**Background**
Solar parks hold thousands of racking bolts whose torque has to be checked again every few years. Service firms do this by hand, in heat and rain, row after row. They need a wheeled rover with a robot arm that drives along the rows by itself, finds each bolt by sight and works it with the customer's own nutrunner.

**Goals**
- Carry 16 kg at the flange, tool included, with its centre of mass up to 100 mm off the flange.
- Work on bolts 0.4 to 1.0 m above the ground, up to 550 mm outside the wheels on at least one side.
- Return to a taught point within 0.1 mm.
- Drive at 4.5 km/h, climb a 20% grass slope and turn round in a 2 m aisle.
- Work for 4 hours on a charge. Charge unattended at a dock, or by a lead. Two people can exchange the battery in the field.

**Constraints**
- With the arm folded and no tool: at most 1.7 m long, 1.05 m wide and 1.3 m high, to fit a service van. At most 350 kg.
- At least 110 mm of ground clearance.
- The tool face is ISO 9409-1-50-4-M6. The tool needs 150 W at 48 V, and CAN.
- Outdoor use in rain and dust, to IP54.
- Emergency stops within reach at the rear and beside the arm, and by radio. A trapped person can be freed, and a dead rover towed.
- 50 rovers a year. This is a premium product: reliability comes before price.
- The maker is a small robot builder with its own machining, welding and assembly. Regional suppliers offer castings, forgings, mouldings, extrusions, sheet work, printed parts, gears, coating and circuit boards.

# The design

**1. What the loads are**

I plan for 305 kg plus the 16 kg payload, so about 3,150 N on the ground.

- Slope: 3,150 N × 0.196, plus 10% rolling drag on grass, is 932 N. On 200 mm wheel radius that is 47 N m per wheel.
- Arm: with everything stretched out, the payload lies 1.15 m from the shoulder axis. 16 × 9.81 × 1.15 = 181 N m. The links add about 150 N m by estimated masses, so the shoulder must hold about 330 N m.

**2. Four fixed wheels, steered by skidding**

Steered wheels lose on width. A 400 × 160 mm tyre turned by 30° sweeps 339 mm, which would make the rover about 1,117 mm wide. Tracks would add wearing parts. The slope asks for a friction of 932 N / 3,090 N = 0.3; whether the tyres find it on wet grass is to be tested, and if not, their tread must change.

Skidding costs torque. On ground with a friction of 0.8, turning on the spot takes 0.8 × 3,150 N × 0.338 m = 852 N m, or 110 N m per wheel. That is above the drive's rated 85 N m but below its 170 N m peak, so long turns on hard ground must be paced.

There are no springs. The frame stays simple and the arm stands on a firmer base, but on rough ground two or three wheels carry the weight.

**3. Motors beside the axles, not on them**

Two 197 mm gearmotors end to end need 394 mm, and the tub is 388 mm wide inside. Each motor therefore lies 177 mm ahead of or behind its axle. It passes out through the side plate, ends 16 mm short of the tyre, and drives by chain.

- 3,000 rpm through 25:1 and 25/15 teeth gives 72 rpm, or 5.4 km/h.
- Peak chain pull is 170 N m / 50.7 mm = 3.4 kN, within the gearhead's 4 kN radial rating.
- The 30 mm axle of 42CrMo4 runs in two 6206 bearings, so wheel loads never reach the gearhead.
- A jack screw moves each motor 6.5 mm to take up chain wear. A cam on the motor releases its brake for towing.

**4. The arm stands on a front corner**

With the bare flange facing down at a height of 1.0 m, the arm reaches 941 mm from its first axis. From the rover's middle that is only 471 mm past the tyres, too little. Set 177 mm to the left, it reaches 648 mm. A tool that hangs from the flange costs some of this: with one 200 mm long, 513 mm is left. The price is the right side, where even the straight arm, with its flange facing down, passes the tyres by only about 390 mm.

Stretched forwards, arm and payload tip with about 33 kg m about the front wheels. With its weight midway between the axles, the chassis holds with 259 kg × 0.338 m = 88 kg m. Down a 20% slope it still does while the common centre of mass is below (88 − 33) / (321 × 0.2) = 0.86 m; even the level arm lies lower.

Four steel posts carry the 20 mm arm plate straight from the frame, through clear holes in the sheet body. At the shoulder's peak of 645 N m, two M10 screws over 70 mm take 4.6 kN each. With the arm pointing diagonally, one of them takes up to 5.4 kN.

**5. Six joints from two sets of drive parts**

Strain wave gears have almost no backlash and leave room for a hollow shaft. Three large joints share one motor, brake and board; three wrist joints share a smaller set.

| Joint | Needed | Rated / peak | Brake at the output |
|---|---|---|---|
| Shoulder (J2) | 330 N m | 382 / 645 | 640 N m |
| Elbow (J3) | 142 N m | 178 / 459 | 480 N m |
| Wrist (J4) | 41 N m | 52 / 107 | 80 N m |

J1 turns about a vertical axis and uses the shoulder's parts. A 19-bit encoder on each output resolves 360°/524,288, or 0.012 mm at 1.03 m.

The upper arm is a 104 × 5 mm tube of 6061. At peak torque it sees 645 N m / 36,700 mm³ = 18 MPa, against a yield of about 115 MPa beside its welds, so stiffness sets its size; the welds' fatigue has still to be worked out. Its end spigots are finished after welding, which keeps the elbow parallel to the shoulder.

**6. A steel tub under a sealed body**

The tub is welded from 6 mm side plates and a folded 3 mm floor in S235. The upper body is 3 mm 5052 sheet. Both come from welding, so I leave 5 mm between them and close it with lip seals.

The bumper's bar crosses both front tyres and ends in a short guard before the outer edge of each. A bar from the left cheek to 340 mm right of the middle would cover only the inner fifth of the right tyre, and nothing of the left one.

The 51.2 V, 80 Ah battery slides out at the rear in a drawer. A top-loaded pack would have to be lifted over the deck at 518 mm and would take the electronics' place. At 36 kg it needs two people, hence four grips.

**7. Processes for 50 a year**

- **Sheet parts:** laser cut and folded, with no tooling.
- **Joint housings and forearm:** sand-cast A356, T6, one core each. Milling a barrel with a side branch from solid wastes most of the block, and die-casting tools don't pay at 50 to 150 castings a year.
- **Caps, flanges and collars:** turned 6061.
- **Nose, fenders, tower and rear hatch:** thermoformed ASA, about 2.5 mm thick. Each fender is formed leaning by 3°, so that its inner skirt has draft.
- **Camera pods, clips and bezels:** printed PA12.
- **Bought:** reducers, motors, brakes, encoders, wheels, gearmotors, battery, sensors and controllers.

**8. Cables and stopping**

One power pair and one CAN pair run through the hollow joints from board to board. J1, J5 and J6 turn ±360°. Only software limits protect the cables, as there are no hard stops. Before release these limits must be safety-rated, or stops added.

Stop buttons at the rear and beside the arm, a radio stop and a rear safety edge open two contactors, and all brakes spring shut. A key selector and a guarded button release one joint at a time, with its motor holding the weight.

Arm and wheels share 100 A, so the rover stands still while the arm works at full power.

**Making and assembly**

1. Weld and coat the frame and bumper.
2. Fit axle units, motors and chains, then the drive cover and the bumper.
3. Fit wheel drivers, contactors and fuses from below, then the electronics tray.
4. Lower the upper body over its seals; add fenders and wheels.
5. Slide in the battery, then fit the rear hatch, lid and tower.
6. Build each joint. Warm its housing by 40 K to take the close-fitting gear and rear flange.
7. Join the links, thread the wires and close all caps but J1's.
8. Bolt down the arm plate and base, hoist on the arm, connect J1 and close its cap. Calibrate, and test the stops.

For service, the belly cover opens to fuses, contactors and wheel drivers. A joint's terminals are reached by removing its cap.

**Check against the brief**

| Target | Verdict |
|---|---|
| 16 kg payload | Joint torques met, with 14% in hand at the shoulder; the tilting load on the joints' output bearings is to be tested |
| 550 mm outside the wheels | Met on the left with tools up to 100 mm long, which reach 590 mm; a 150 mm tool has 4 mm in hand, too little to lift its socket over the bolt; missed with longer ones: a 200 mm tool pointing down on the highest bolts falls 37 mm short. Before release for tools over 100 mm, the arm base must grow by as much as they exceed that length, here by 100 mm, which the model doesn't have yet. How the folded arm then swings out clear of the nose and the deck has still to be worked out; what the height costs in stiffness is to be tested |
| 0.1 mm repeatability | To be tested on the tyres, which yield as the arm reaches out; if they spoil it, the frame needs feet |
| Drives along the rows by itself | Missed: no safety device ahead or at the sides stops it for a person |
| Finds bolts by sight | To be tested: all cameras sit on the body; if they can't guide the socket onto a bolt, the wrist needs one |
| 4.5 km/h; 20% slope | Speed and torque met: 5.4 km/h; 47 of 85 N m, or briefly 93 of the peak 170 N m on two wheels. Grip on wet grass is open |
| Turn in 2 m | Met by size: about 1.67 m; whether the safety scanners let it turn with 165 mm left on each side is to be tested |
| 4 hours | To be tested; 4.1 kWh allows 1 kW on average |
| Dock, lead, battery exchange | Provided, docking to be tested: rear contacts (the dock itself isn't in the model yet), service socket, and a drawer that comes out with the pack once eight hatch screws and two stop screws are removed |
| 1.7 × 1.05 × 1.3 m | Met: 1.516 × 0.94 × 1.154 m, or 1.254 m high with 100 mm more arm base |
| 350 kg | Met: about 305 kg, estimated |
| 110 mm clearance | Met on unloaded tyres: 125 mm under the belly cover's screws; that the load squashes them by less than 15 mm is to be tested |
| Tool face, 150 W, CAN | Met: 48 V × 4 A = 192 W |
| IP54, heat | To be tested; how hot the closed body gets in the sun has still to be worked out |
| Stops, rescue, towing | Provided; function to be tested |
| 50 a year | No process needs costly tooling; the hours for 300 matched joints a year have still to be worked out |
| Price | Not costed |

Four more trade-offs remain. The seats that centre each wave generator are finished to their measured partners, which takes skilled time. Before any rover drives by itself, two outdoor safety laser scanners with a 24 V supply must watch all round from opposite corners. The model doesn't have them yet: their mounts, which must let them see past the tyres, their link to the safety relay, and their fields, which follow from the stopping distance, have still to be worked out; tall grass may cause needless stops. The nose and the bumper have to come off before the front chains can be reached. The nutrunner's reaction torque goes back through the wrist, whose joints are rated at 52 N m. The tool's weight can already take 41 N m of that, so for bolts above 11 N m the customer's nutrunner carries its own reaction arm, counted in the 16 kg. The bolt's torque is entered with the tool, and above 11 N m the controller starts no bolt unless a reaction arm is entered too. Whether that arm finds a hold on the customer's racking is to be tested.

design.py (build123d, millimetres) builds the pieces and their assembly, and ends with product, the parts list, where each made piece names the folder of its shop programs. Its other words: bodies: what moves as one, the first standing still; joins: how the copies of a body hold; joints: a tree, each at 0 in the pose drawn; couples: gears, screws, belts and cables; rolls: how it runs on the floor; cables: drawn only; order: each copy with the way it comes from, and how far; show: about six seconds of the product at work; along: threaded on before the wire is fixed; yearly: how many are made in a year; spec: the ratings, loads, sizes and flows of such a product; drives: what moves each axis; tools: tool points with their payload. Part 1 of 6:

FILE: design.py
import functools
import math
from types import SimpleNamespace

from build123d import *

# The rover faces -y; its right side is -x. Pieces of the body are built where they stand in the rover.

CUT = Mode.SUBTRACT
UP = (Align.CENTER, Align.CENTER, Align.MIN)
DOWN = (Align.CENTER, Align.CENTER, Align.MAX)
X, Y, Z = Vector(1, 0, 0), Vector(0, 1, 0), Vector(0, 0, 1)
PITCH = {2: 0.4, 2.5: 0.45, 3: 0.5, 4: 0.7, 5: 0.8, 6: 1, 8: 1.25, 10: 1.5, 12: 1.75, 16: 2, 20: 2.5}
CLEAR = {2.5: 2.9, 3: 3.4, 4: 4.5, 5: 5.5, 6: 6.6, 8: 9, 10: 11, 12: 13.5}
SUNK = 2.24  # head of an ISO 10642 screw, in diameters
TAPPING, TAPPING_PILOT = 4.2, 3.3  # thread-forming screws in plastics
CLINCH_HOLE = 6.4  # for M5 self-clinching nuts, wherever a sheet is too thin to tap
RUBBER_T, FOAM_T = 2, 3  # gaskets are drawn unsqueezed, so they stand into what presses them
RUBBER_GAP, FOAM_GAP = 0.8 * RUBBER_T, FOAM_T - 1
LEAD_IN, TIGHT, K5, BOND = 0.5, 0.02, 0.012, 0.05  # chamfer at a fit's mouth; interference in a housing and on a shaft; gap for retaining compound


# ---------------------------------------------------------------- features used all over
def sin(degrees):
    return math.sin(math.radians(degrees))


def cos(degrees):
    return math.cos(math.radians(degrees))


def tan(degrees):
    return math.tan(math.radians(degrees))


def spot(point, out=Z):
    """A place on a face whose z points out of the material."""
    return Plane(origin=Vector(point), z_dir=Vector(out)).location


def ring(pcd, count, z, out=Z, start=0):
    """Places on a bolt circle about z."""
    return [spot((pcd / 2 * cos(a), pcd / 2 * sin(a), z), out) for a in (start + k * 360 / count for k in range(count))]


def radial(d, count, z):
    """Places round a cylinder about z, looking outward."""
    return [spot((d / 2 * cos(a), d / 2 * sin(a), z), (cos(a), sin(a), 0)) for a in ((k + 0.5) * 360 / count for k in range(count))]


def moved(frame, places):
    return [frame * place for place in places]


def lifted(places, height):
    return [place * Pos(0, 0, height) for place in places]


def drill(places, d, depth):
    with Locations(*places):
        Cylinder(d / 2, depth, align=DOWN, mode=CUT)


def tap(places, m, depth):
    """A blind thread with its core hole, three pitches deeper."""
    drill(places, m, depth)
    drill(places, round(m - PITCH[m], 2), depth + 3 * PITCH[m])


def ream(places, d, depth):
    """A blind reamed hole, drilled a little deeper."""
    drill(places, d, depth)
    drill(places, round(d - 0.2, 1), depth + 0.6)


def countersink(places, m, depth, rim=0):
    """rim: how far the cone runs on above the screw's head."""
    drill(places, CLEAR[m], depth)
    with Locations(*lifted(places, rim)):
        Cone(m / 2, SUNK * m / 2 + rim, (SUNK - 1) * m / 2 + rim, align=DOWN, mode=CUT)


def turned(section, mode=Mode.ADD):
    """Revolves a half section of (radius, z) corners about z."""
    with BuildSketch(Plane.XZ) as sketch:
        Polygon(*section, align=None)
    revolve(sketch.sketch, Axis.Z, mode=mode)


def tube(outer, inner, z0, z1, mode=Mode.ADD):
    turned([(inner / 2, z0), (outer / 2, z0), (outer / 2, z1), (inner / 2, z1)], mode)


def block(xs, ys, zs, mode=Mode.ADD):
    with Locations(tuple(sum(pair) / 2 for pair in (xs, ys, zs))):
        Box(*(abs(pair[1] - pair[0]) for pair in (xs, ys, zs)), mode=mode)


def prism(plane, corners, start, end, radius=0, mode=Mode.ADD):
    """Extrudes an outline on a plane from start to end along its normal."""
    with BuildSketch(plane.offset(start)) as sketch:
        Polygon(*corners, align=None)
        if radius:
            fillet(sketch.vertices(), radius)
    extrude(sketch.sketch, end - start, dir=plane.z_dir, mode=mode)


def rectangle(us, vs):
    return [(us[0], vs[0]), (us[1], vs[0]), (us[1], vs[1]), (us[0], vs[1])]


def closed_strip(corners, radius, inner, outer, z0, z1, mode=Mode.ADD):
    """A gasket or its groove: what lies between two offsets of a rounded outline."""
    with BuildSketch() as line:
        Polygon(*corners, align=None)
        fillet(line.vertices(), radius)
    with BuildSketch(Plane.XY.offset(z0)) as strip:
        add(offset(line.sketch, outer, mode=Mode.PRIVATE))
        add(offset(line.sketch, inner, mode=Mode.PRIVATE), mode=CUT)
    extrude(strip.sketch, z1 - z0, dir=Z, mode=mode)


def folded(plane, corners, t, radius, start, end):
    """Sheet of thickness t that lies left of a line through the corners, with that inner radius at each bend."""
    line = [Vector(c) for c in corners]
    ways = [(b - a).normalized() for a, b in zip(line, line[1:])]
    lefts = [Z.cross(way) for way in ways]
    mitres = [lefts[0], *((a + b) / (1 + a.dot(b)) for a, b in zip(lefts, lefts[1:])), lefts[-1]]
    other = [p + m * t for p, m in zip(line, mitres)]
    with BuildSketch(plane.offset(start)) as sketch:
        Polygon(*[(p.X, p.Y) for p in line + other[::-1]], align=None)
        for k in range(1, len(line) - 1):
            inner, outer = (other[k], line[k]) if ways[k - 1].cross(ways[k]).Z > 0 else (line[k], other[k])
            fillet(sketch.vertices().sort_by_distance(inner)[0], radius)
            fillet(sketch.vertices().sort_by_distance(outer)[0], radius + t)
    extrude(sketch.sketch, end - start, dir=plane.z_dir)


def faceted(inside, facets, depth, radius):
    """A convex body round a point, bounded by facets of three corners each, sunk by depth, with edges rounded to radius less depth."""
    with BuildPart() as body:
        with Locations(inside):
            Box(3000, 3000, 3000)
        for a, b, c in (map(Vector, facet) for facet in facets):
            out = (b - a).cross(c - a).normalized()
            out = out if out.dot(a - Vector(inside)) > 0 else -out
            split(bisect_by=Plane(a - out * radius, z_dir=out), keep=Keep.BOTTOM)
        offset(amount=radius - depth, kind=Kind.ARC)
    return body.part


def facing(point, out):
    """The facet through a point with that normal."""
    plane = Plane(origin=point, z_dir=out)
    return plane.origin, plane.origin + plane.x_dir, plane.origin + plane.y_dir


def other_side(facet):
    return [(-p[0], p[1], p[2]) for p in map(tuple, facet)]


def threads(places, m, depth, male=False, pitch=None):
    """The threads of a bought piece, for the product's list."""
    return [{"male": male, "d": m, "pitch": pitch or PITCH[m], "from": tuple(p.position), "to": tuple((p * Pos(0, 0, -depth)).position)} for p in places]


# ---------------------------------------------------------------- main sizes of the rover
AXLE_Z, AXLE_Y, TYRE_X, TYRE_W = 200, 338, 389, 160
BODY_HALF, BODY_FRONT, BODY_REAR, DECK, BODY_LOW = 243, -416, 692, 518, 366
SHEET, BEND_R = 3, 4
TUB_HALF, SIDE_T, FLOOR, TUB_TOP, TUB_FRONT, TUB_REAR, TUB_NOSE = 200, 6, 135, 404, -579, 684, 256
TUB_IN, TUB_RAMP, SIDE_FRONT, SIDE_LAND = TUB_HALF - SIDE_T, (36, 25), -594, 5
RAIL, MEMBER, RAIL_WALL, BODY_PLAY = 35, 38, 5, 5  # the play between frame and body is 2.5 to 7.5 as both come from welding
SEAL_FOOT, SEAL_LIP = (1.5, 32, 5), (8, 1.1, 0.4)  # the foot's thickness and its reach below and above the frame's top; the lip's drop, its tip, and how far it is drawn into the body
SEAL_ARCH, PAN_EAR = (202, 432), 215  # the tail seal runs up round the battery's hatch, on ears of the rear wall
FRAME_FRONT, PAN_TOP = BODY_FRONT + SHEET + BODY_PLAY, 445
ARM_X, ARM_Y, PLATE_T = 177, -329, 20
POST_D, POST_XS, POST_YS = 30, (142, 212), (-386, -272)
MEMBER_YS = (FRAME_FRONT + SHEET + MEMBER / 2, -268)
POSTS = [(x, y) for x in POST_XS for y in POST_YS]
CHAIN_PITCH, CHAIN_LINKS, ROLLER, TEETH, CHAIN_X, CHAIN_C = 12.7, 48, 8.51, (25, 15), 68, 176.64  # ISO 606 08B-1
MOTOR_Y, MOTOR_D, MOTOR_END, MOTOR_PCD, MOTOR_SPIGOT, MOTOR_HOLE = AXLE_Y + CHAIN_C, 86, 292, 70, 60, 88
TENSION = 6.5  # travel of the motor: it takes up 2% of chain wear
BULKHEAD_XS, COVER_SCREW_US = (95, 103), (95, 230)
MOTOR_FACE, MOTOR_PLATE_T, CLAMP_SCREWS = BULKHEAD_XS[0], 6, [(40, 42), (0, -52.5), (-60, 0)]  # seen from the motor's axis; a key reaches them beside the chain
LUG, LUG_U, JACK_RISE, JACK_SCREW = (28, 44, 8), 99, 15, 50  # a jack screw takes the chain's pull off the motor's slots
AXLE_TUBE, AXLE_PCD, AXLE_FLANGE = 76, 100, (118, 10)
AXLE_TIE, CHAIN_WINDOW = (120, 4), (40, 80)  # width and thickness of the plate over the rear axle; its windows, across and along the chains
CORNERS = [(side, end) for end in (-1, 1) for side in (-1, 1)]
CHEEK_T, CHEEK_SCREWS, WING_SCREWS = 8, [(-586, 240), (-586, 175), (-470, 266)], [(-492, 264), (-516, 264)]
GUIDE_YS, GUIDE_SCREW_YS, GUIDE_SCREW_Z = (-20, 670), (60, 325, 590), 284
DRIVER_Y, DRIVER_Z, DRIVER_SIZE, EAR = 125, 195, (150, 90, 35), 8
HATCH_HALF, HATCH_ZS, BAY_HALF, BAY_ZS = 194, (256, 420), 176, (273, 400)
OUT_STOP, OUT_STOP_Y, OUT_STOP_Z, STOP_SCREW_Y = (10, 30, 22), -25, 322, 530  # a block on each side of the drawer meets a screw in the side plate after 520 of travel
HOLD_DOWN, DRAIN_YS, DRAIN_HOLE = (40, 4), (-400, 560), 12
HATCH_SCREWS = [(x, z) for x in (-184, 184) for z in (290, 385)] + [(x, z) for x in (-70, 70) for z in (264.5, 411)]
PAD_X, PAD_Z, PAD_SIZE, INSULATOR, INSULATOR_SCREW_X = 60, 195, (70, 40, 6), (240, 60, 14), 108
PAD_HOLE, PAD_RECESS, LUG_OFFSET = 36, 54, 10.5
EDGE, EDGE_RAIL, EDGE_Z, EDGE_SCREW_XS = (380, 26, 100), 12, 241, (-150, -50, 50, 150)  # the safety edge is the rover's hindmost part; the dock's tongue passes under it
EDGE_FRAME, EDGE_SCREWS = Plane((0, TUB_REAR, EDGE_Z), X, Y).location, [spot((x, 0, 0), -Z) for x in EDGE_SCREW_XS]
REAR_SENSOR_FRAMES = [Plane((s * 160, TUB_REAR, PAD_Z), X, Y).location for s in (-1, 1)]
BELLY_HALF, BELLY_YS, BELLY_RIM, BELLY_T, RESISTOR_AT = 130, (-250, 250), 22, 6, (0, 130)  # service opening in the floor
BELLY_TOP = FLOOR - RUBBER_GAP
BELLY_SCREWS = [(i * (BELLY_HALF + BELLY_RIM / 2), k * (BELLY_YS[1] + BELLY_RIM / 2) / 2) for i in (-1, 0, 1) for k in range(-2, 3) if i or abs(k) == 2]
DOUBLER_HALF, DOUBLER_YS, DOUBLER_TOP, INERTIAL_AT = 50, (-334, -278), FLOOR + SHEET + 6, (0, -306)
POWER_YS, POWER_Z, POWER_T, POWER_HOLE, POWER_HOLE_D = (-250, -10), 255, 5, (0, -160), 84  # the power units hang under a shelf, their terminals and screws facing the service opening
INSERT_Z, INSERT_SCREW_X, INSERT_SCREW_RISE = 210, 25, 12
POWER_UNITS = [(name, Pos(x, y, POWER_Z) * Rot(180, 0, 0)) for name, x, y in (("Contactor", -80, -215), ("Contactor", 80, -215), ("Main fuse", 0, -98), ("Power distributor", 0, -45))]
UNIT_SIZES = {"Contactor": (60, 56, 58), "Main fuse": (80, 30, 36), "Power distributor": (200, 60, 40), "Braking resistor": (165, 60, 30), "Wheel driver": DRIVER_SIZE, "Arm controller": (180, 128, 47),
              "Vision computer": (200, 150, 58), "Converter": (160, 98, 38), "Safety relay": (100, 70, 40), "Ethernet switch": (110, 80, 30), "Inertial unit": (50, 50, 24), "Radio router": (110, 80, 30)}
SOCKET_OUT, SOCKET_Z, SOCKETS_ON_TOP = 6, 14, (*dict(POWER_UNITS), "Inertial unit", "Braking resistor", "Wheel driver")
MOUNT_X, MOUNT_YS, MOUNT = TUB_HALF + RAIL / 2, (-205, 200, 545), (16, 15)
FENDER_SCREW_YS, STAY_YS, FENDER_SCREW_Z, STAY_PITCH = (-360, 300), (-230, 480), TUB_TOP - RAIL / 2, 16
FENDER_FIXINGS = [(y, FENDER_SCREW_Z) for y in FENDER_SCREW_YS] + [(y, FENDER_SCREW_Z + s * STAY_PITCH / 2) for y in STAY_YS for s in (-1, 1)]
SLEEVE_D = 8  # steel sleeves take the screws' force past the fender, the body and the rubber


def ears(unit, frame, z=0):
    """The two screw places of a boxed unit."""
    return moved(frame, [Pos(s * (UNIT_SIZES[unit][0] / 2 + EAR), 0, z) for s in (-1, 1)])


def axle_frame(side, end):
    """z runs outward along the axle from the middle of the rover, x toward the motor."""
    return Plane((0, end * AXLE_Y, AXLE_Z), Y * end, X * side).location


def bay_outline(grow=0):
    """Seen from behind; its notches pass the drawer's stop blocks."""
    half, notch, low, high = BAY_HALF + grow, BAY_HALF + OUT_STOP[0] - 3 + grow, OUT_STOP_Z - OUT_STOP[2] / 2 - 3 - grow, OUT_STOP_Z + OUT_STOP[2] / 2 + 3 + grow
    side = [(half, BAY_ZS[0] - grow), (half, low), (notch, low), (notch, high), (half, high), (half, BAY_ZS[1] + grow)]
    return side + [(-x, z) for x, z in side[::-1]]


# ---------------------------------------------------------------- welded frame
def make_side_plate():
    low, step = FLOOR - SIDE_LAND, FRAME_FRONT
    outline = [(SIDE_FRONT, 160), (TUB_FRONT + TUB_RAMP[0], low), (TUB_REAR - TUB_RAMP[0] + 2, low), (TUB_REAR, low + TUB_RAMP[1]), (TUB_REAR, TUB_TOP), (step, TUB_TOP), (step, 290), (-545, 272), (SIDE_FRONT, TUB_NOSE)]
    on_face = lambda points: [spot((SIDE_T, y, z), X) for y, z in points]
    with BuildPart() as plate:
        prism(Plane.YZ, outline, 0, SIDE_T)
        for end in (-1, 1):
            drill(on_face([(end * AXLE_Y, AXLE_Z)]), AXLE_TUBE + 0.4, SIDE_T)
            with BuildSketch(Plane.YZ):
                with Locations((end * (MOTOR_Y + TENSION / 2), AXLE_Z)):
                    SlotCenterToCenter(TENSION, MOTOR_HOLE)
            extrude(amount=SIDE_T, mode=CUT)
            drill(moved(axle_frame(1, end), ring(AXLE_PCD, 6, SIDE_T)), 6, SIDE_T)
            drill(on_face([(end * DRIVER_Y + s * (DRIVER_SIZE[0] / 2 + EAR), DRIVER_Z) for s in (-1, 1)]), 5, SIDE_T)
        drill(on_face(CHEEK_SCREWS), 6, SIDE_T)
        drill(on_face([(y, GUIDE_SCREW_Z) for y in GUIDE_SCREW_YS]), 5, SIDE_T)
        drill(on_face([(STOP_SCREW_Y, OUT_STOP_Z)]), 10, SIDE_T)
    return plate.part


def make_belly_pan():
    run, rise = TUB_RAMP
    line = [(TUB_FRONT, TUB_NOSE), (TUB_FRONT, FLOOR + rise), (TUB_FRONT + run, FLOOR), (TUB_REAR - run, FLOOR), (TUB_REAR, FLOOR + rise), (TUB_REAR, PAN_TOP)]
    on_rear = lambda points: [spot((x, TUB_REAR, z), Y) for x, z in points]
    with BuildPart() as pan:
        folded(Plane.YZ, line, SHEET, BEND_R, -TUB_IN, TUB_IN)
        block((-PAN_EAR, PAN_EAR), (TUB_REAR - SHEET, TUB_REAR), (TUB_TOP, PAN_TOP))
        prism(Plane.XZ, bay_outline(), -TUB_REAR, SHEET - TUB_REAR, 2, CUT)
        drill(on_rear(HATCH_SCREWS + [(s * INSULATOR_SCREW_X, PAD_Z) for s in (-1, 1)]), CLINCH_HOLE, SHEET)
        drill(on_rear([(s * PAD_X, PAD_Z) for s in (-1, 1)]), PAD_HOLE, SHEET)
        drill([EDGE_FRAME, *REAR_SENSOR_FRAMES], 10, SHEET)
        drill(moved(EDGE_FRAME, lifted(EDGE_SCREWS, SHEET)), CLEAR[5], SHEET)
        drill([p for frame in REAR_SENSOR_FRAMES for p in moved(frame, lifted(SONAR_SCREWS, SHEET))], CLEAR[3], SHEET)
        drill([spot((s * INSERT_SCREW_X, TUB_FRONT, INSERT_Z + s * INSERT_SCREW_RISE), -Y) for s in (-1, 1)], 4.8, SHEET)
        drill([spot((0, TUB_FRONT, INSERT_Z), -Y)], 20, SHEET)
        prism(Plane.XY, rectangle((-BELLY_HALF, BELLY_HALF), BELLY_YS), FLOOR, FLOOR + SHEET, 15, CUT)
        drill([Pos(x, y, FLOOR + SHEET) for x, y in BELLY_SCREWS], CLINCH_HOLE, SHEET)
        drill([Pos(0, y, FLOOR + SHEET) for y in DRAIN_YS], DRAIN_HOLE, SHEET)
    return pan.part


def make_drain_valve():
    """Pushed in from below; its lips let water out and keep spray from coming in."""
    with BuildPart() as valve:
        add(bush(DRAIN_HOLE, DRAIN_HOLE - 4, SHEET))
        prism(Plane.XZ, [(-5, 1.5), (5, 1.5), (1, 9), (-1, 9)], -5, 5)
    return valve.part


def make_floor_doubler():
    """Takes the screws of the inertial unit, so that none passes through the floor."""
    with BuildPart() as doubler:
        prism(Plane.XY, rectangle((-DOUBLER_HALF, DOUBLER_HALF), DOUBLER_YS), FLOOR + SHEET, DOUBLER_TOP, 10)
        drill(ears("Inertial unit", Pos(*INERTIAL_AT, DOUBLER_TOP)), 5, DOUBLER_TOP - FLOOR)
    return doubler.part


def make_power_shelf():
    """Also ties the side plates together over the service opening."""
    with BuildPart() as shelf:
        block((-TUB_IN, TUB_IN), POWER_YS, (POWER_Z, POWER_Z + POWER_T))
        drill([Pos(*POWER_HOLE, POWER_Z + POWER_T)], POWER_HOLE_D, POWER_T)
        drill([p for name, at in POWER_UNITS for p in ears(name, at)], 5, POWER_T)
    return shelf.part


def make_axle_tie():
    """Lies on the rear bulkheads, and braces the side plates against each other where the axle flanges press on them. It is welded from below, clear of the drawer guides."""
    width, t = AXLE_TIE
    with BuildPart() as tie:
        with BuildSketch():
            Rectangle(2 * TUB_IN, width)
            with GridLocations(2 * CHAIN_X, 0, 2, 1):
                RectangleRounded(*CHAIN_WINDOW, 8, mode=CUT)
        extrude(amount=t)
    return tie.part


def belly_sheet(z0, z1):
    prism(Plane.XY, rectangle((-BELLY_HALF - BELLY_RIM, BELLY_HALF + BELLY_RIM), (BELLY_YS[0] - BELLY_RIM, BELLY_YS[1] + BELLY_RIM)), z0, z1, 12)
    drill([Pos(x, y, z1) for x, y in BELLY_SCREWS], CLEAR[5], z1 - z0)


def make_belly_cover():
    """Gives access to the fuses, contactors and wheel drivers, which all come out through its opening, and cools the braking resistor."""
    with BuildPart() as cover:
        belly_sheet(BELLY_TOP - BELLY_T, BELLY_TOP)
        drill(ears("Braking resistor", Pos(*RESISTOR_AT, BELLY_TOP)), 5, BELLY_T)
    return cover.part


def make_belly_gasket():
    with BuildPart() as gasket:
        belly_sheet(BELLY_TOP, BELLY_TOP + RUBBER_T)
        prism(Plane.XY, rectangle((-BELLY_HALF - 1, BELLY_HALF + 1), (BELLY_YS[0] - 1, BELLY_YS[1] + 1)), BELLY_TOP, BELLY_TOP + RUBBER_T, 16, CUT)
    return gasket.part


def make_front_wall():
    with BuildPart() as wall:
        block((-TUB_IN, TUB_IN), (FRAME_FRONT, FRAME_FRONT + SHEET), (TUB_NOSE, TUB_TOP))
    return wall.part


def make_motor_bulkhead():
    """x runs from the axle to the motor, y up from the axle."""
    t, low, high, end = BULKHEAD_XS[1] - BULKHEAD_XS[0], FLOOR + SHEET - AXLE_Z, TUB_NOSE - AXLE_Z, -TUB_FRONT - SHEET - AXLE_Y
    with BuildPart() as bulkhead:
        with BuildSketch():
            Polygon((-60, low), (end - TUB_RAMP[0] - 2, low), (end, low + TUB_RAMP[1] + 2), (end, high), (-60, high), align=None)
            Circle(AXLE_TUBE / 2 + 0.2, mode=CUT)
            with Locations((CHAIN_C + TENSION / 2, 0)):  # the motor slides to tension the chain
                SlotCenterToCenter(TENSION, MOTOR_HOLE, mode=CUT)
        extrude(amount=t / 2, both=True)
        drill([Pos(CHAIN_C + u, v, t / 2) for u, v in CLAMP_SCREWS], 8, t)
        tap([spot((u, high, 0), Y) for u in COVER_SCREW_US], 4, 10)
    return bulkhead.part


def make_motor_plate():
    """Screwed to the gearhead's face, and clamped to the bulkhead through three slots; x runs away from the axle, y up."""
    with BuildPart() as plate:
        with BuildSketch() as outline:
            Polygon((-78, -12), (-18, -61), (10, -61), (51, -31), (51, 53), (22, 53), (-30, 40), (-78, 12), align=None)
            fillet(outline.vertices(), 6)
            Circle(MOTOR_SPIGOT / 2 + 0.1, mode=CUT)
            with Locations(*[(u - TENSION / 2, v) for u, v in CLAMP_SCREWS]):
                SlotCenterToCenter(TENSION, CLEAR[8], mode=CUT)
        extrude(amount=MOTOR_PLATE_T / 2, both=True)
        drill(ring(MOTOR_PCD, 4, MOTOR_PLATE_T / 2, start=45), CLEAR[6], MOTOR_PLATE_T)
    return plate.part


def make_hold_down_rail():
    """Runs over the battery, so that the drawer can't tip when it is drawn out."""
    with BuildPart() as rail:
        block((-HOLD_DOWN[0] / 2, HOLD_DOWN[0] / 2), (KEEPER_LIP + 1, TUB_REAR - SHEET), (BAY_ZS[1], BAY_ZS[1] + HOLD_DOWN[1]))
    return rail.part


def make_tension_lug():
    """z runs along the jack screw, x away from the bulkhead."""
    with BuildPart() as lug:
        block((-JACK_RISE, LUG[0] - JACK_RISE), (-LUG[1] / 2, LUG[1] / 2), (-LUG[2], 0))
        drill([Pos(0, 0, 0)], 8, LUG[2])
    return lug.part


def box_tube(size, wall, start, end, plane):
    with BuildSketch(plane.offset(start)) as section:
        RectangleRounded(size, size, wall + 1)
        RectangleRounded(size - 2 * wall, size - 2 * wall, 1, mode=CUT)
    extrude(section.sketch, end - start, dir=plane.z_dir)


def top_rail(side):
    with BuildPart() as rail:
        box_tube(RAIL, RAIL_WALL, -TUB_REAR, -FRAME_FRONT, Plane.XZ)
        drill([spot((side * RAIL / 2, y, z - FENDER_SCREW_Z), X * side) for y, z in FENDER_FIXINGS], 5, RAIL_WALL)
        drill([spot((0, y, RAIL / 2)) for y in MOUNT_YS], 5, RAIL_WALL)
    return rail.part


def make_left_rail():
    return top_rail(1)


def make_right_rail():
    return top_rail(-1)


def make_cross_member():
    with BuildPart() as member:
        box_tube(MEMBER, RAIL_WALL, -TUB_IN, TUB_IN, Plane.YZ)
        drill([spot((0, 0, -MEMBER / 2), -Z)], 7, RAIL_WALL)  # vent
    return member.part


def make_arm_post():
    with BuildPart() as post:
        Cylinder(POST_D / 2, DECK - TUB_TOP, align=UP)
        tap([spot((0, 0, DECK - TUB_TOP))], 10, 22)
    return post.part


def make_drive_cover():
    with BuildPart() as cover:
        prism(Plane.XY, rectangle((1.5 - TUB_IN, TUB_IN - 1.5), (TUB_FRONT, FRAME_FRONT - 1.5)), COVER_Z, COVER_Z + SHEET, 2)
        drill(COVER_SCREWS, CLEAR[4], SHEET)
    return cover.part


def make_drive_gasket():
    """Lines the drive cover; its edges wipe the walls round it."""
    with BuildPart() as gasket:
        prism(Plane.XY, rectangle((-TUB_IN - 0.5, TUB_IN + 0.5), (TUB_FRONT, FRAME_FRONT + 0.5)), COVER_Z - RUBBER_T, COVER_Z, 1)
        drill(COVER_SCREWS, CLEAR[4], SHEET + RUBBER_T)
    return gasket.part


def lip_section():
    """Out from the frame, and up from its top. The lip hangs from the foot's upper edge, so that the body slides down over it; free, it stands 10 out."""
    (t, _, top), (drop, tip, squeeze) = SEAL_FOOT, SEAL_LIP
    return [(0, top), (0, top - 3), (t, top - 3), (BODY_PLAY + squeeze - tip, top - drop - tip / 2), (BODY_PLAY + squeeze, top - drop), (t, top)]


def seal_length(start, end, out, before, after, foot=True):
    """One straight length of the lip profile, mitred to the ways in which the seal comes and goes on."""
    start, end = Vector(start), Vector(end)
    way, (t, low, top) = (end - start).normalized(), SEAL_FOOT
    plane, length = Plane(start, out, way), (end - start).length
    with BuildPart() as strip:
        prism(plane, lip_section(), -low, length + low)
        if foot:
            prism(plane, rectangle((0, t), (-low, top)), -low, length + low)
        split(bisect_by=Plane(start, z_dir=way + before))
        split(bisect_by=Plane(end, z_dir=way + after), keep=Keep.BOTTOM)
    return strip.part


def side_seal():
    """The left one."""
    x = TUB_HALF + RAIL
    with BuildPart() as seal:
        add(seal_length((x, TUB_REAR, TUB_TOP), (x, FRAME_FRONT, TUB_TOP), X, X, -X))
        drill([spot((x + SEAL_FOOT[0], y, z), X) for y, z in FENDER_FIXINGS], SLEEVE_D - 0.4, SEAL_FOOT[0])
    return seal.part


def make_left_seal():
    return side_seal()


def make_right_seal():
    with BuildPart() as seal:
        add(side_seal().mirror(Plane.YZ))
    return seal.part


def make_front_seal():
    x = TUB_HALF + RAIL
    return seal_length((x, FRAME_FRONT, TUB_TOP), (-x, FRAME_FRONT, TUB_TOP), -Y, -Y, Y)


def make_tail_seal():
    """Five lengths, whose foot is trimmed round the hatch."""
    x, (half, high), (t, low, top) = TUB_HALF + RAIL, SEAL_ARCH, SEAL_FOOT
    side = [(x, TUB_TOP), (half, TUB_TOP), (half, high)]
    line = [Vector(s * u, TUB_REAR, z) for s in (-1, 1) for u, z in side[::-s]]
    ways = [Y, *((b - a).normalized() for a, b in zip(line, line[1:])), -Y]
    with BuildPart() as seal:
        block((-x, x), (TUB_REAR, TUB_REAR + t), (TUB_TOP - low, TUB_TOP + top))
        block((-half - top, half + top), (TUB_REAR, TUB_REAR + t), (TUB_TOP, high + top))
        for s in (-1, 1):
            prism(Plane.XY, [(s * x, TUB_REAR), (s * (x + t), TUB_REAR + t), (s * x, TUB_REAR + t)], TUB_TOP - low, TUB_TOP + top)
        for k, (a, b) in enumerate(zip(line, line[1:])):
            add(seal_length(a, b, Y, ways[k], ways[k + 2], False))
        block((-HATCH_HALF - 1, HATCH_HALF + 1), (TUB_REAR, TUB_REAR + t), (TUB_TOP - low, HATCH_ZS[1] + 1), CUT)
    return seal.part


COVER_Z = TUB_NOSE + RUBBER_GAP
COVER_SCREWS = [spot((s * sum(BULKHEAD_XS) / 2, -AXLE_Y - u, COVER_Z + SHEET)) for s in (-1, 1) for u in COVER_SCREW_US]

# ---------------------------------------------------------------- bumper
BUMPER_Y, BUMPER_HALF, BUMPER_T, BUMPER_LIP, BUMPER_BACK = -625, TUB_HALF + CHEEK_T, 4, (234, 257), (-545, 281)
BAR, BAR_WALL, BAR_Z, GUARD_X, GUARD_END, BUMPER_FRAME_W = 30, 2, 173, 455, -550, 26  # the guards end flush with the tyres' outer sides
INSERT_HALF, INSERT_H, INSERT_T, INSERT_PANEL, SONAR_X, SONAR = 192, 40, 25, (138, 6), 163, (44, 40, 14)
INSERT_FRAME = Plane((0, TUB_FRONT, INSERT_Z), X, -Y).location
SCUFF_TOP, SCUFF_LOW, SCUFF_END, SCUFF_PANEL, SCUFF_STEM, SCUFF_TAIL = 12, -5, 17, (12, 60), 70, (86, 113)  # a line along the top, two panels under it, stems to both edges
SCUFF_LINES = [((-95, SCUFF_TOP), (95, SCUFF_TOP)), ((-SCUFF_STEM, SCUFF_LOW), (SCUFF_STEM, SCUFF_LOW)), *(((39 * k, SCUFF_TOP), (39 * k, SCUFF_END)) for k in range(-2, 3)),
               *(((s * x, SCUFF_LOW), (s * x, SCUFF_TOP)) for s in (-1, 1) for x in SCUFF_PANEL), *(((s * SCUFF_STEM, -SCUFF_END), (s * SCUFF_STEM, SCUFF_LOW)) for s in (-1, 0, 1)),
               *(((s * SCUFF_TAIL[0], SCUFF_LOW), (s * SCUFF_TAIL[1], SCUFF_LOW)) for s in (-1, 1))]
SONAR_SCREWS = [spot((s * 14, s * 12, 0), -Z) for s in (-1, 1)]


def make_bumper_top():
    with BuildPart() as top:
        folded(Plane.YZ, [BUMPER_BACK, (BUMPER_Y, BUMPER_LIP[1]), (BUMPER_Y, BUMPER_LIP[0])], BUMPER_T, BEND_R, -BUMPER_HALF, BUMPER_HALF)
        slope = Vector(0, BUMPER_BACK[0] - BUMPER_Y, BUMPER_BACK[1] - BUMPER_LIP[1]).normalized()
        face = Plane((0, BUMPER_Y, BUMPER_LIP[1]), X, X.cross(slope))
        prism(face, rectangle((BUMPER_FRAME_W - BUMPER_HALF, BUMPER_HALF - BUMPER_FRAME_W), (BUMPER_FRAME_W, 120)), -BUMPER_T, 0, 3, CUT)
    return top.part


def bumper_cheek(side):
    slope = (BUMPER_BACK[1] - BUMPER_LIP[1]) / (BUMPER_BACK[0] - BUMPER_Y)
    under = lambda y: (y, BUMPER_LIP[1] + (y - BUMPER_Y) * slope - BUMPER_T * math.hypot(1, slope))
    lip, notch, low, high = BUMPER_Y + BUMPER_T, BUMPER_Y + 17, BAR_Z - BAR / 2, BAR_Z + BAR / 2
    motor, room = -MOTOR_Y - TENSION, MOTOR_HOLE + 4
    outline = [(-568, low), (-568, BAR_Z), (motor, AXLE_Z), (motor, AXLE_Z + room / 2), (-450, AXLE_Z + room / 2), (-450, 285), under(BUMPER_BACK[0] + 2), under(lip + 4), (lip, under(lip)[1] - 4), (lip, BUMPER_LIP[0]),
               (notch, BUMPER_LIP[0]), (notch, high), (BUMPER_Y + BAR, high), (BUMPER_Y + BAR, low)]
    with BuildPart() as cheek:
        prism(Plane.YZ, outline, 0, side * CHEEK_T)
        drill([spot((CHEEK_T, motor, AXLE_Z), X)], room, 2 * CHEEK_T)
        drill([spot((side * CHEEK_T, y, z), X * side) for y, z in WING_SCREWS], 6, CHEEK_T)
        countersink([spot((side * CHEEK_T, y, z), X * side) for y, z in CHEEK_SCREWS], 6, CHEEK_T)
    return cheek.part


def make_left_cheek():
    return bumper_cheek(1)


def make_right_cheek():
    return bumper_cheek(-1)


def make_bumper_bar():
    """Crosses both front tyres, from the mitre at one guard to that at the other."""
    with BuildPart() as bar:
        box_tube(BAR, BAR_WALL, -GUARD_X - BAR, GUARD_X + BAR, Plane.YZ)
        for s in (-1, 1):
            split(bisect_by=Plane((s * GUARD_X, 0, 0), z_dir=(-s, -1, 0)))
    return bar.part


def make_wheel_guard():
    with BuildPart() as guard:
        box_tube(BAR, BAR_WALL, BUMPER_Y + BAR / 2 - GUARD_END, BAR, Plane.XZ)
        split(bisect_by=Plane((0, 0, 0), z_dir=(-1, 1, 0)))
    return guard.part


def make_tube_plug():
    """Its ribs are drawn pressed flat"""
    with BuildPart() as plug:
        prism(Plane.XY, rectangle((-BAR / 2, BAR / 2), (-BAR / 2, BAR / 2)), 0, 2, 3)
        inner = BAR / 2 - BAR_WALL
        prism(Plane.XY, rectangle((-inner, inner), (-inner, inner)), -12, 0, 1.5)
    return plug.part


def make_bumper_insert():
    half, rise, groove = *INSERT_PANEL, 3
    with BuildPart() as insert:
        prism(Plane.XY, rectangle((-INSERT_HALF, INSERT_HALF), (-INSERT_H / 2, INSERT_H / 2)), 0, INSERT_T)
        block((-half, half), (-INSERT_H / 2, INSERT_H / 2), (INSERT_T, INSERT_T + rise))
        with BuildSketch(Plane.XY.offset(INSERT_T + rise)):  # scuff grooves
            for a, b in SCUFF_LINES:
                SlotCenterPoint(((a[0] + b[0]) / 2, (a[1] + b[1]) / 2), b, groove)
        extrude(amount=-1.5, mode=CUT)
        with BuildSketch():  # cable way
            SlotCenterToCenter(2 * SONAR_X, 10)
        extrude(amount=16, mode=CUT)
        for s in (-1, 1):
            drill([spot((s * SONAR_X, 0, INSERT_T))], 10, INSERT_T)
            drill(moved(Pos(s * SONAR_X, 0), SONAR_SCREWS), 6.5, INSERT_T - 8)
            drill(moved(Pos(s * SONAR_X, 0), SONAR_SCREWS), CLEAR[3], INSERT_T)
        drill([spot((s * INSERT_SCREW_X, s * INSERT_SCREW_RISE, 0), -Z) for s in (-1, 1)], TAPPING_PILOT, 16)
    return insert.part


# ---------------------------------------------------------------- wheel drives
WHEEL_BEARING, BEARING_XS, AXLE_SEAL = (30, 62, 16), (86, 305), (42, 62, 7)  # 6206
AXLE_ENDS, AXLE_SEAT, AXLE_WAIST, AXLE_THREAD, KEY = (32, 401), 25, 36, 20, (8, 7, 36)
AXLE_WASHER = (50, 21, 6)  # DIN 6340: it carries the nut's force across the hub's bore
HOUSING_ENDS, CIRCLIP, HUB_FACE, HUB_END, HUB_FLANGE, WHEEL_PCD, WHEEL_PILOT, RIM_DISC = (84, 332), (65, 2), 360, 368, (128, 15), 100, 60, 5
KEY_XS, KEY_SINK = (53, 342), 4  # DIN 6885
SPROCKET_T, SPROCKET_L, SET_SCREW_Z = 7.2, 28, -14
LUGS, LUG_H, CROWN_R, CENTRE_BLOCK, BEAD_R, LIP_R, BEAD_HALF = 16, 17, 132, 20, 89, 103, 68  # even chevron lugs and centre blocks
SIDE_RIBS, RIB_W, WELL = ((111, 76.8), (131, 80.7), (137, 80.9)), 1.6, (80, 24, 32)  # radius and crest of the rings on each sidewall; the rim's well: radius, half width at floor and top


def make_axle_housing():
    (z0, z1), r, bore, flange = HOUSING_ENDS, AXLE_TUBE / 2, (WHEEL_BEARING[1] - K5) / 2, AXLE_FLANGE[0] / 2
    inner, outer, clip, c = BEARING_XS[0] + WHEEL_BEARING[2] + 2, BEARING_XS[1], BEARING_XS[1] + WHEEL_BEARING[2], LEAD_IN
    slide = (WHEEL_BEARING[1] + TIGHT) / 2  # the inner bearing floats
    with BuildPart() as housing:
        turned([(slide + c, z0), (r - 1, z0), (r, z0 + 1), (r, TUB_HALF), (flange, TUB_HALF), (flange, TUB_HALF + AXLE_FLANGE[1]), (r + 2, TUB_HALF + AXLE_FLANGE[1]), (r + 2, z1 - 1), (r + 1, z1),
                (bore + c, z1), (bore, z1 - c), (bore, outer), (bore - 3, outer), (bore - 3, inner), (slide, inner), (slide, z0 + c)])
        tube(CIRCLIP[0], 2 * bore, clip, clip + CIRCLIP[1] + 0.15, CUT)
        drill(ring(AXLE_PCD, 6, TUB_HALF + AXLE_FLANGE[1]), CLEAR[6], AXLE_FLANGE[1])
    return housing.part


def keyway(z, r, width, length, depth):
    with BuildSketch(Plane.YZ.offset(r - depth)) as slot:
        with Locations((0, z)):
            SlotOverall(length, width, rotation=90)
    extrude(slot.sketch, depth, mode=CUT)


def make_axle():
    (z0, z1), seat, r, waist, thread, c = AXLE_ENDS, AXLE_SEAT / 2, (WHEEL_BEARING[0] + K5) / 2, AXLE_WAIST / 2, AXLE_THREAD / 2, 1
    hub = (WHEEL_BEARING[0] - TIGHT) / 2
    shoulder, inner, outer, end = CHAIN_X + SPROCKET_T / 2, BEARING_XS[0] + WHEEL_BEARING[2], BEARING_XS[1], HUB_END - 5
    with BuildPart() as axle:
        turned([(0, z0 + 3), (3 * tan(30), z0), (seat - c, z0), (seat, z0 + c), (seat, shoulder), (r - LEAD_IN, shoulder), (r, shoulder + LEAD_IN), (r, inner), (waist, inner), (waist, outer), (r, outer),
                (r, outer + WHEEL_BEARING[2] - 0.5), (hub, outer + WHEEL_BEARING[2]), (hub, end - LEAD_IN), (hub - LEAD_IN, end), (thread - 1.8, end), (thread - 1.8, end + 5), (thread, end + 5), (thread, z1 - c), (thread - c, z1), (3 * tan(30), z1), (0, z1 - 3)])
        for z, radius in zip(KEY_XS, (seat, WHEEL_BEARING[0] / 2)):
            keyway(z, radius, KEY[0] - TIGHT, KEY[2] - TIGHT, KEY_SINK)
    return axle.part


def key(width, height, length):
    with BuildPart() as bar:
        with BuildSketch(Plane.YZ):
            SlotOverall(length, width, rotation=90)
        extrude(amount=height)
    return bar.part


def make_axle_key():
    return key(*KEY)


def make_wheel_hub():
    z0, bore, boss, flange, pilot, c = BEARING_XS[1] + WHEEL_BEARING[2], WHEEL_BEARING[0] / 2, AXLE_SEAL[0] / 2, HUB_FLANGE[0] / 2, WHEEL_PILOT / 2 - 0.05, LEAD_IN
    back = HUB_FACE - HUB_FLANGE[1]
    with BuildPart() as hub:
        turned([(bore + c, z0), (boss - 1.5, z0), (boss, z0 + 3), (boss, HOUSING_ENDS[1] + 2), (pilot - 4, HOUSING_ENDS[1] + 2), (pilot, back), (flange, back), (flange, HUB_FACE), (pilot, HUB_FACE), (pilot, HUB_END - 1), (pilot - 1, HUB_END),
                (bore + c, HUB_END), (bore, HUB_END - c), (bore, z0 + c)])
        block((0, WHEEL_BEARING[0] / 2 + KEY[1] - KEY_SINK + 0.3), (-KEY[0] / 2, KEY[0] / 2), (z0, HUB_END), CUT)
        drill(ring(WHEEL_PCD, 4, HUB_FACE, start=45), 12, HUB_FLANGE[1])
    return hub.part


def make_tyre():
    half, crown = TYRE_W / 2, AXLE_Z - LUG_H
    shoulder = (AXLE_Z - CROWN_R + math.sqrt(CROWN_R ** 2 - (half - 4) ** 2), half - 4)
    with BuildSketch(Plane.XZ) as carcass:
        with BuildLine():
            Polyline((BEAD_R, BEAD_HALF - 12), (BEAD_R, BEAD_HALF), (LIP_R + 1, BEAD_HALF), (LIP_R + 3, BEAD_HALF + 6))
            ThreePointArc((LIP_R + 3, BEAD_HALF + 6), (124, half - 1), (141, half))
            Line((141, half), (144, half - 3))
            ThreePointArc((144, half - 3), (164, half - 13), (crown - 7, half - 34))
            ThreePointArc((crown - 7, half - 34), (crown - 1.8, half - 57), (crown, 0))
            Polyline((crown, 0), (crown - 10, 0), (crown - 16, half - 38), (crown - 33, half - 16), (124, half - 13), (BEAD_R + 8, BEAD_HALF - 12), (BEAD_R, BEAD_HALF - 12))
        make_face()
        mirror(about=Plane.XZ)
    with BuildSketch(Plane.XZ) as tread:
        with BuildLine():
            RadiusArc((AXLE_Z, 0), shoulder, -CROWN_R)
            Polyline(shoulder, (170, half + 1), (151, half + 1), (148, half - 9), (158, half - 15), (crown - 11, half - 37), (crown - 5, 0), (AXLE_Z, 0))
        make_face()
    with BuildPart() as lug:
        prism(Plane.YZ, [(-14, half + 9), (14, half + 9), (14, half - 25), (-27, 15), (-53, 15), (-53, 22), (-14, half - 24)], 100, AXLE_Z + 5)
        revolve(tread.sketch, Axis.Z, mode=Mode.INTERSECT)
        block((156, 169), (-2.5, 2.5), (half - 2, half + 2), CUT)
    with BuildPart() as centre:
        with Locations(Pos(crown - 5, 0, 0) * Rot(0, 90, 0) * Rot(0, 0, 45)):
            Box(CENTRE_BLOCK, CENTRE_BLOCK, LUG_H + 4.5, align=UP)
    with BuildPart() as tyre:
        revolve(carcass.sketch, Axis.Z)
        for r, crest in SIDE_RIBS:
            for s in (-1, 1):
                tube(2 * r + RIB_W, 2 * r - RIB_W, s * (crest - 3), s * crest)
        with PolarLocations(0, LUGS):
            add(lug.part)
        with PolarLocations(0, LUGS, 180 / LUGS):
            add(lug.part.mirror(Plane.XY))
        with PolarLocations(0, LUGS, 90 / LUGS):
            add(centre.part)
    return tyre.part


def make_rim():
    disc, t, w, (well, floor, top) = HUB_FACE - TYRE_X, 3, BEAD_HALF, WELL
    with BuildPart() as rim:
        with BuildSketch(Plane.XZ) as barrel:
            Polygon((well, 0), (well, floor), (BEAD_R, top), (BEAD_R, w), (LIP_R - t, w), (LIP_R - t, w + 4), (LIP_R - t + 1, w + 7), (LIP_R - t - 3, w + 8), (LIP_R - t - 4, w + t), (BEAD_R - t + 3, w + t), (BEAD_R - t, w - 1),
                    (BEAD_R - t, top + 1.5), (well - t, floor + 1.5), (well - t, 0), align=None)
            mirror(about=Plane.XZ)
        revolve(barrel.sketch, Axis.Z)
        turned([(WHEEL_PILOT / 2, disc), (68, disc), (74, disc + 8), (well - 1, disc + 8), (well - 1, disc + 20), (well - 6, disc + 8 + RIM_DISC), (72, disc + 8 + RIM_DISC), (66, disc + RIM_DISC), (WHEEL_PILOT / 2, disc + RIM_DISC)])
        drill(ring(WHEEL_PCD, 4, disc + RIM_DISC, start=45), CLEAR[12], RIM_DISC)
    return rim.part


MOTOR_SHAFT, MOTOR_SHAFT_END, MOTOR_KEY, MOTOR_SOCKET, MOTOR_RELEASE = 22, 40, (6, 6, 32), 175, 260
MOTOR_SCREWS, MOTOR_COLLAR = ring(MOTOR_PCD, 4, MOTOR_FACE, -Z, 45), (108, 3)


def make_gearmotor():
    face, r, shaft = MOTOR_FACE, MOTOR_D / 2, MOTOR_SHAFT / 2 + 0.2
    with BuildPart() as motor:
        turned([(shaft, face - 3), (MOTOR_SPIGOT / 2, face - 3), (MOTOR_SPIGOT / 2, face), (r, face), (r, face + 68), (r - 2, face + 68), (r - 2, face + 71), (r, face + 71), (r, MOTOR_END - 20), (r - 3, MOTOR_END - 17),
                (r - 6, MOTOR_END - 17), (r - 6, MOTOR_END - 4), (r - 10, MOTOR_END), (0, MOTOR_END), (0, face + 41), (shaft, face + 41)])
        drill(MOTOR_SCREWS, 6, 14)
        drill([spot((-r, 0, MOTOR_SOCKET), -X)], 16, 6)
        with BuildSketch(Plane((r, 0, MOTOR_RELEASE), Y, X)):  # a quarter turn releases the brake for towing; the key comes from ahead or astern, inboard of the tyre
            RegularPolygon(3, 6, major_radius=False)
        extrude(amount=-6, mode=CUT)
    return motor.part


def make_gearmotor_shaft():
    face, r = MOTOR_FACE, MOTOR_SHAFT / 2
    with BuildPart() as shaft:
        turned([(0, MOTOR_SHAFT_END), (r - 1, MOTOR_SHAFT_END), (r, MOTOR_SHAFT_END + 1), (r, face + 40), (0, face + 40)])
        add(key(*MOTOR_KEY).moved(Pos(r - 3.5, 0, MOTOR_SHAFT_END + 2 + MOTOR_KEY[2] / 2)))
    return shaft.part


def make_motor_collar():
    """Grips the motor and slides with it; it lies on the side plate and covers its slot over the whole travel."""
    with BuildPart() as collar:
        tube(MOTOR_COLLAR[0], MOTOR_D - 2, 0, MOTOR_COLLAR[1])
    return collar.part


def pitch_radius(teeth):
    return CHAIN_PITCH / 2 / sin(180 / teeth)

def chain_pins():
    """From the top of the axle's sprocket, clockwise round both."""
    r1, r2 = map(pitch_radius, TEETH)
    a = math.degrees(math.asin((r1 - r2) / CHAIN_C))
    run, wrap = CHAIN_C * cos(a) / CHAIN_PITCH, TEETH[1] * (0.5 - a / 180)
    pins = []
    for s in range(CHAIN_LINKS):
        if s < run:
            pins.append(Vector(r1 * sin(a), r1 * cos(a)) + Vector(cos(a), -sin(a)) * s * CHAIN_PITCH)
        elif s < run + wrap:
            pins.append(Vector(CHAIN_C, 0) + Vector(0, r2).rotate(Axis.Z, -a - (s - run) * 360 / TEETH[1]))
        elif s < 2 * run + wrap:
            pins.append(Vector(CHAIN_C + r2 * sin(a), -r2 * cos(a)) - Vector(cos(a), sin(a)) * (s - run - wrap) * CHAIN_PITCH)
        else:
            pins.append(Vector(0, -r1).rotate(Axis.Z, a - (s - 2 * run - wrap) * 360 / TEETH[0]))
    return pins


def seat_angle(centre):
    """How far a sprocket is turned to take the chain's rollers."""
    pin = max(chain_pins(), key=lambda p: p.X if centre else -p.X)
    return math.degrees(math.atan2(pin.Y, pin.X - centre))


def make_chain():
    pins, inner, width, height = chain_pins(), 7.75, 15, 11.8
    with BuildPart() as chain:
        with BuildSketch(Plane.XY.offset(inner / 2)):
            loop = Polygon(*[(p.X, p.Y) for p in pins[::-1]], align=None)
            offset(amount=height / 2 - 1, kind=Kind.INTERSECTION)
            add(offset(loop, 1 - height / 2, kind=Kind.INTERSECTION, mode=Mode.PRIVATE), mode=CUT)
        extrude(amount=(width - inner) / 2)
        mirror(about=Plane.XY)
        with Locations(*pins):
            Cylinder(ROLLER / 2 - 0.1, width + 2)
    return chain.part


def sprocket(teeth, bore, hub, key_width, key_top):
    r, tips, seat = pitch_radius(teeth), pitch_radius(teeth) + 2.6, ROLLER / 2 + 0.15
    with BuildPart() as wheel:
        with BuildSketch(Plane.XY.offset(-SPROCKET_T / 2)):
            Circle(tips)
            with PolarLocations(r, teeth):
                Circle(seat, mode=CUT)
                Polygon((-seat * 0.5, -seat * 0.86), (5, -seat - 2.6), (5, seat + 2.6), (-seat * 0.5, seat * 0.86), align=None, mode=CUT)
        extrude(amount=SPROCKET_T)
        tube(hub, bore, SPROCKET_T / 2 - SPROCKET_L, -SPROCKET_T / 2)
        drill([Pos(0, 0, SPROCKET_T)], bore, 2 * SPROCKET_L)
        block((0, key_top), (-key_width / 2, key_width / 2), (-SPROCKET_L, SPROCKET_T), CUT)
        drill([spot((0, hub / 2, SET_SCREW_Z), Y)], 6, hub / 2)
    return wheel.part


AXLE_SPROCKET, MOTOR_SPROCKET = (TEETH[0], AXLE_SEAT, 56, KEY[0], 15.8), (TEETH[1], MOTOR_SHAFT, 45, MOTOR_KEY[0], 13.8)


def make_axle_sprocket():
    return sprocket(*AXLE_SPROCKET)


def make_motor_sprocket():
    return sprocket(*MOTOR_SPROCKET)


def make_circlip():
    """DIN 472, 62 x 2."""
    with BuildPart() as clip:
        tube(CIRCLIP[0], 56, 0, CIRCLIP[1])
        block((0, 40), (-6, 6), (0, CIRCLIP[1]), CUT)
    return clip.part


# ---------------------------------------------------------------- battery drawer, charging contacts and electronics tray
DRAWER_HALF, DRAWER_Z, DRAWER_H, DRAWER_FRONT, HATCH_Y, HATCH_T = 171, 274, 60, -30, TUB_REAR + RUBBER_GAP, 4
BATTERY_YS, BATTERY_H, PLUG, PLUG_Z = (-25, 672), 120, (70, 30, 24), 332
KEEPER_Y, KEEPER_LOW, KEEPER_LIP, KEEPER_PLAY = -50, 300, 5, 1.5
SOCKET_BODY, SOCKET_EARS, SOCKET_BACK, SOCKET_SCREW_X, POLE_X = (84, 40), (132, 4), 24, 54, 22
OVERTRAVEL, SOCKET_DEPTH, SOCKET_FLOAT = 4, 23, 1.5  # only the hatch stops the drawer: the plug mates anywhere within 4 of its place, and the socket floats on two sleeves
SOCKET_FLOOR, SOCKET_SLEEVE = KEEPER_Y - BATTERY_YS[0] + PLUG[2] + OVERTRAVEL, SOCKET_EARS[1] + 0.2
SOCKET_FRAME = Plane((0, KEEPER_Y, PLUG_Z), X, -Y).location
SOCKET_SCREWS = [Pos(s * SOCKET_SCREW_X, 0, 0) for s in (-1, 1)]
HANDLE, HANDLE_FRAME = (120, 14, 40), Plane((0, HATCH_Y + HATCH_T, 340), X, Y).location
HANDLE_SCREWS = [spot((s * HANDLE[0] / 2, 0, 0), -Z) for s in (-1, 1)]
BATTERY_SCREWS = [spot((s * DRAWER_HALF, y, DRAWER_Z + 30), X * s) for s in (-1, 1) for y in (60, 590)]
GUIDE, GUIDE_RAMP, GUIDE_FLARE = (44, 12, 22, 20), (20, 3), (30, 60, 6)  # width and height of the ledge, then of the lip; run and drop of the ramp; ends and width of the flare
GRIP, GRIP_YS, GRIP_Z = (110, 32, 30), (200, 520), 364  # two on each side of the battery, for two persons
STUD, STUD_TIGHT, STUD_SPIGOT, STUD_PROUD, STUD_THREAD = 12, 0.08, 8, 1, (6, 11)
TRAY_HALF, TRAY_YS, TRAY_Z, TRAY_LIP = 232, (-235, 575), TUB_TOP + MOUNT[1], 25
TRAY_HOLE, TRAY_HOLE_D = (0, -140), 112  # passes the cables
TRAY_UNITS = {"Arm controller": (135, -90), "Converter": (-105, 437), "Vision computer": (-145, 60), "Ethernet switch": (-115, -132), "Safety relay": (110, 362)}  # each under an opening of the deck
BOARD_T, VEHICLE_BOARD, VEHICLE_BOARD_AT, VEHICLE_POSTS = 1.6, (80, 120), (90, 495), (10, [(x, y) for x in (-35, 35) for y in (-55, 55)])
VEHICLE_SOCKETS = dict(zip(("computer", "battery", "distributor", "inertial unit", "wheel drivers", "supply", "safety relay", "rain sensor", "right sensor", "left sensor", "right lamp", "left lamp"),
                           ((x, y) for x in (-31, 31) for y in range(-40, 41, 16))))
VEHICLE_SOCKETS.update({"rear right sensor": (-10, -50), "rear left sensor": (10, -50)})


def tray_frame(unit):
    """Its sockets look at the cable lane in the middle."""
    x, y = TRAY_UNITS[unit]
    return Pos(x, y, TRAY_Z + SHEET) * Rot(0, 0, math.copysign(90, x))


def make_drawer_guide():
    """x runs inward from the side plate, z = 0 is where the drawer slides. Ramps and flared lips lead the drawer in."""
    half = (GUIDE_YS[1] - GUIDE_YS[0]) / 2
    screws = [spot((GUIDE[2], y - sum(GUIDE_YS) / 2, GUIDE_SCREW_Z - DRAWER_Z), X) for y in GUIDE_SCREW_YS]
    with BuildPart() as guide:
        block((0, GUIDE[0]), (-half, half), (-GUIDE[1], 0))
        narrow = GUIDE[2] - GUIDE_FLARE[2]
        end = [(GUIDE[2], half - GUIDE_FLARE[1]), (narrow, half - GUIDE_FLARE[0]), (narrow, half), (0, half)]
        prism(Plane.XY, end + [(x, -y) for x, y in end[::-1]], 0, GUIDE[3])
        for s in (-1, 1):
            prism(Plane.YZ, [(s * (half - GUIDE_RAMP[0]), 0), (s * half, 0), (s * half, -GUIDE_RAMP[1])], narrow, GUIDE[0], mode=CUT)
        drill(screws, 10, 8)
        drill(screws, CLEAR[5], GUIDE[2])
    return guide.part


def make_battery_drawer():
    line = [(-DRAWER_HALF, DRAWER_Z + DRAWER_H), (-DRAWER_HALF, DRAWER_Z), (DRAWER_HALF, DRAWER_Z), (DRAWER_HALF, DRAWER_Z + DRAWER_H)]
    with BuildPart() as drawer:
        folded(Plane.XZ, line, SHEET, BEND_R, -HATCH_Y, -DRAWER_FRONT)
        drill(BATTERY_SCREWS, CLEAR[6], SHEET)
    return drawer.part


def make_drawer_stop():
    with BuildPart() as stop:
        Box(*OUT_STOP)
    return stop.part


def hatch_sheet(y, t):
    prism(Plane.XZ, rectangle((-HATCH_HALF, HATCH_HALF), HATCH_ZS), -y - t, -y, 6)
    drill([spot((x, y + t, z), Y) for x, z in HATCH_SCREWS], CLEAR[5], t)


def make_battery_hatch():
    with BuildPart() as hatch:
        hatch_sheet(HATCH_Y, HATCH_T)
        drill(moved(HANDLE_FRAME, lifted(HANDLE_SCREWS, HATCH_T)), CLEAR[6], HATCH_T)
    return hatch.part


def make_drawer_handle():
    pitch, bar, height = HANDLE
    with BuildPart() as handle:
        for grow, radius, mode in ((bar / 2, 18, Mode.ADD), (-bar / 2, 6, CUT)):
            prism(Plane.XZ, rectangle((-pitch / 2 - grow, pitch / 2 + grow), (-height, height - bar / 2 + grow)), -bar / 2, bar / 2, radius, mode)
        split(bisect_by=Plane.XY)
        drill(HANDLE_SCREWS, 6, 12)
    return handle.part
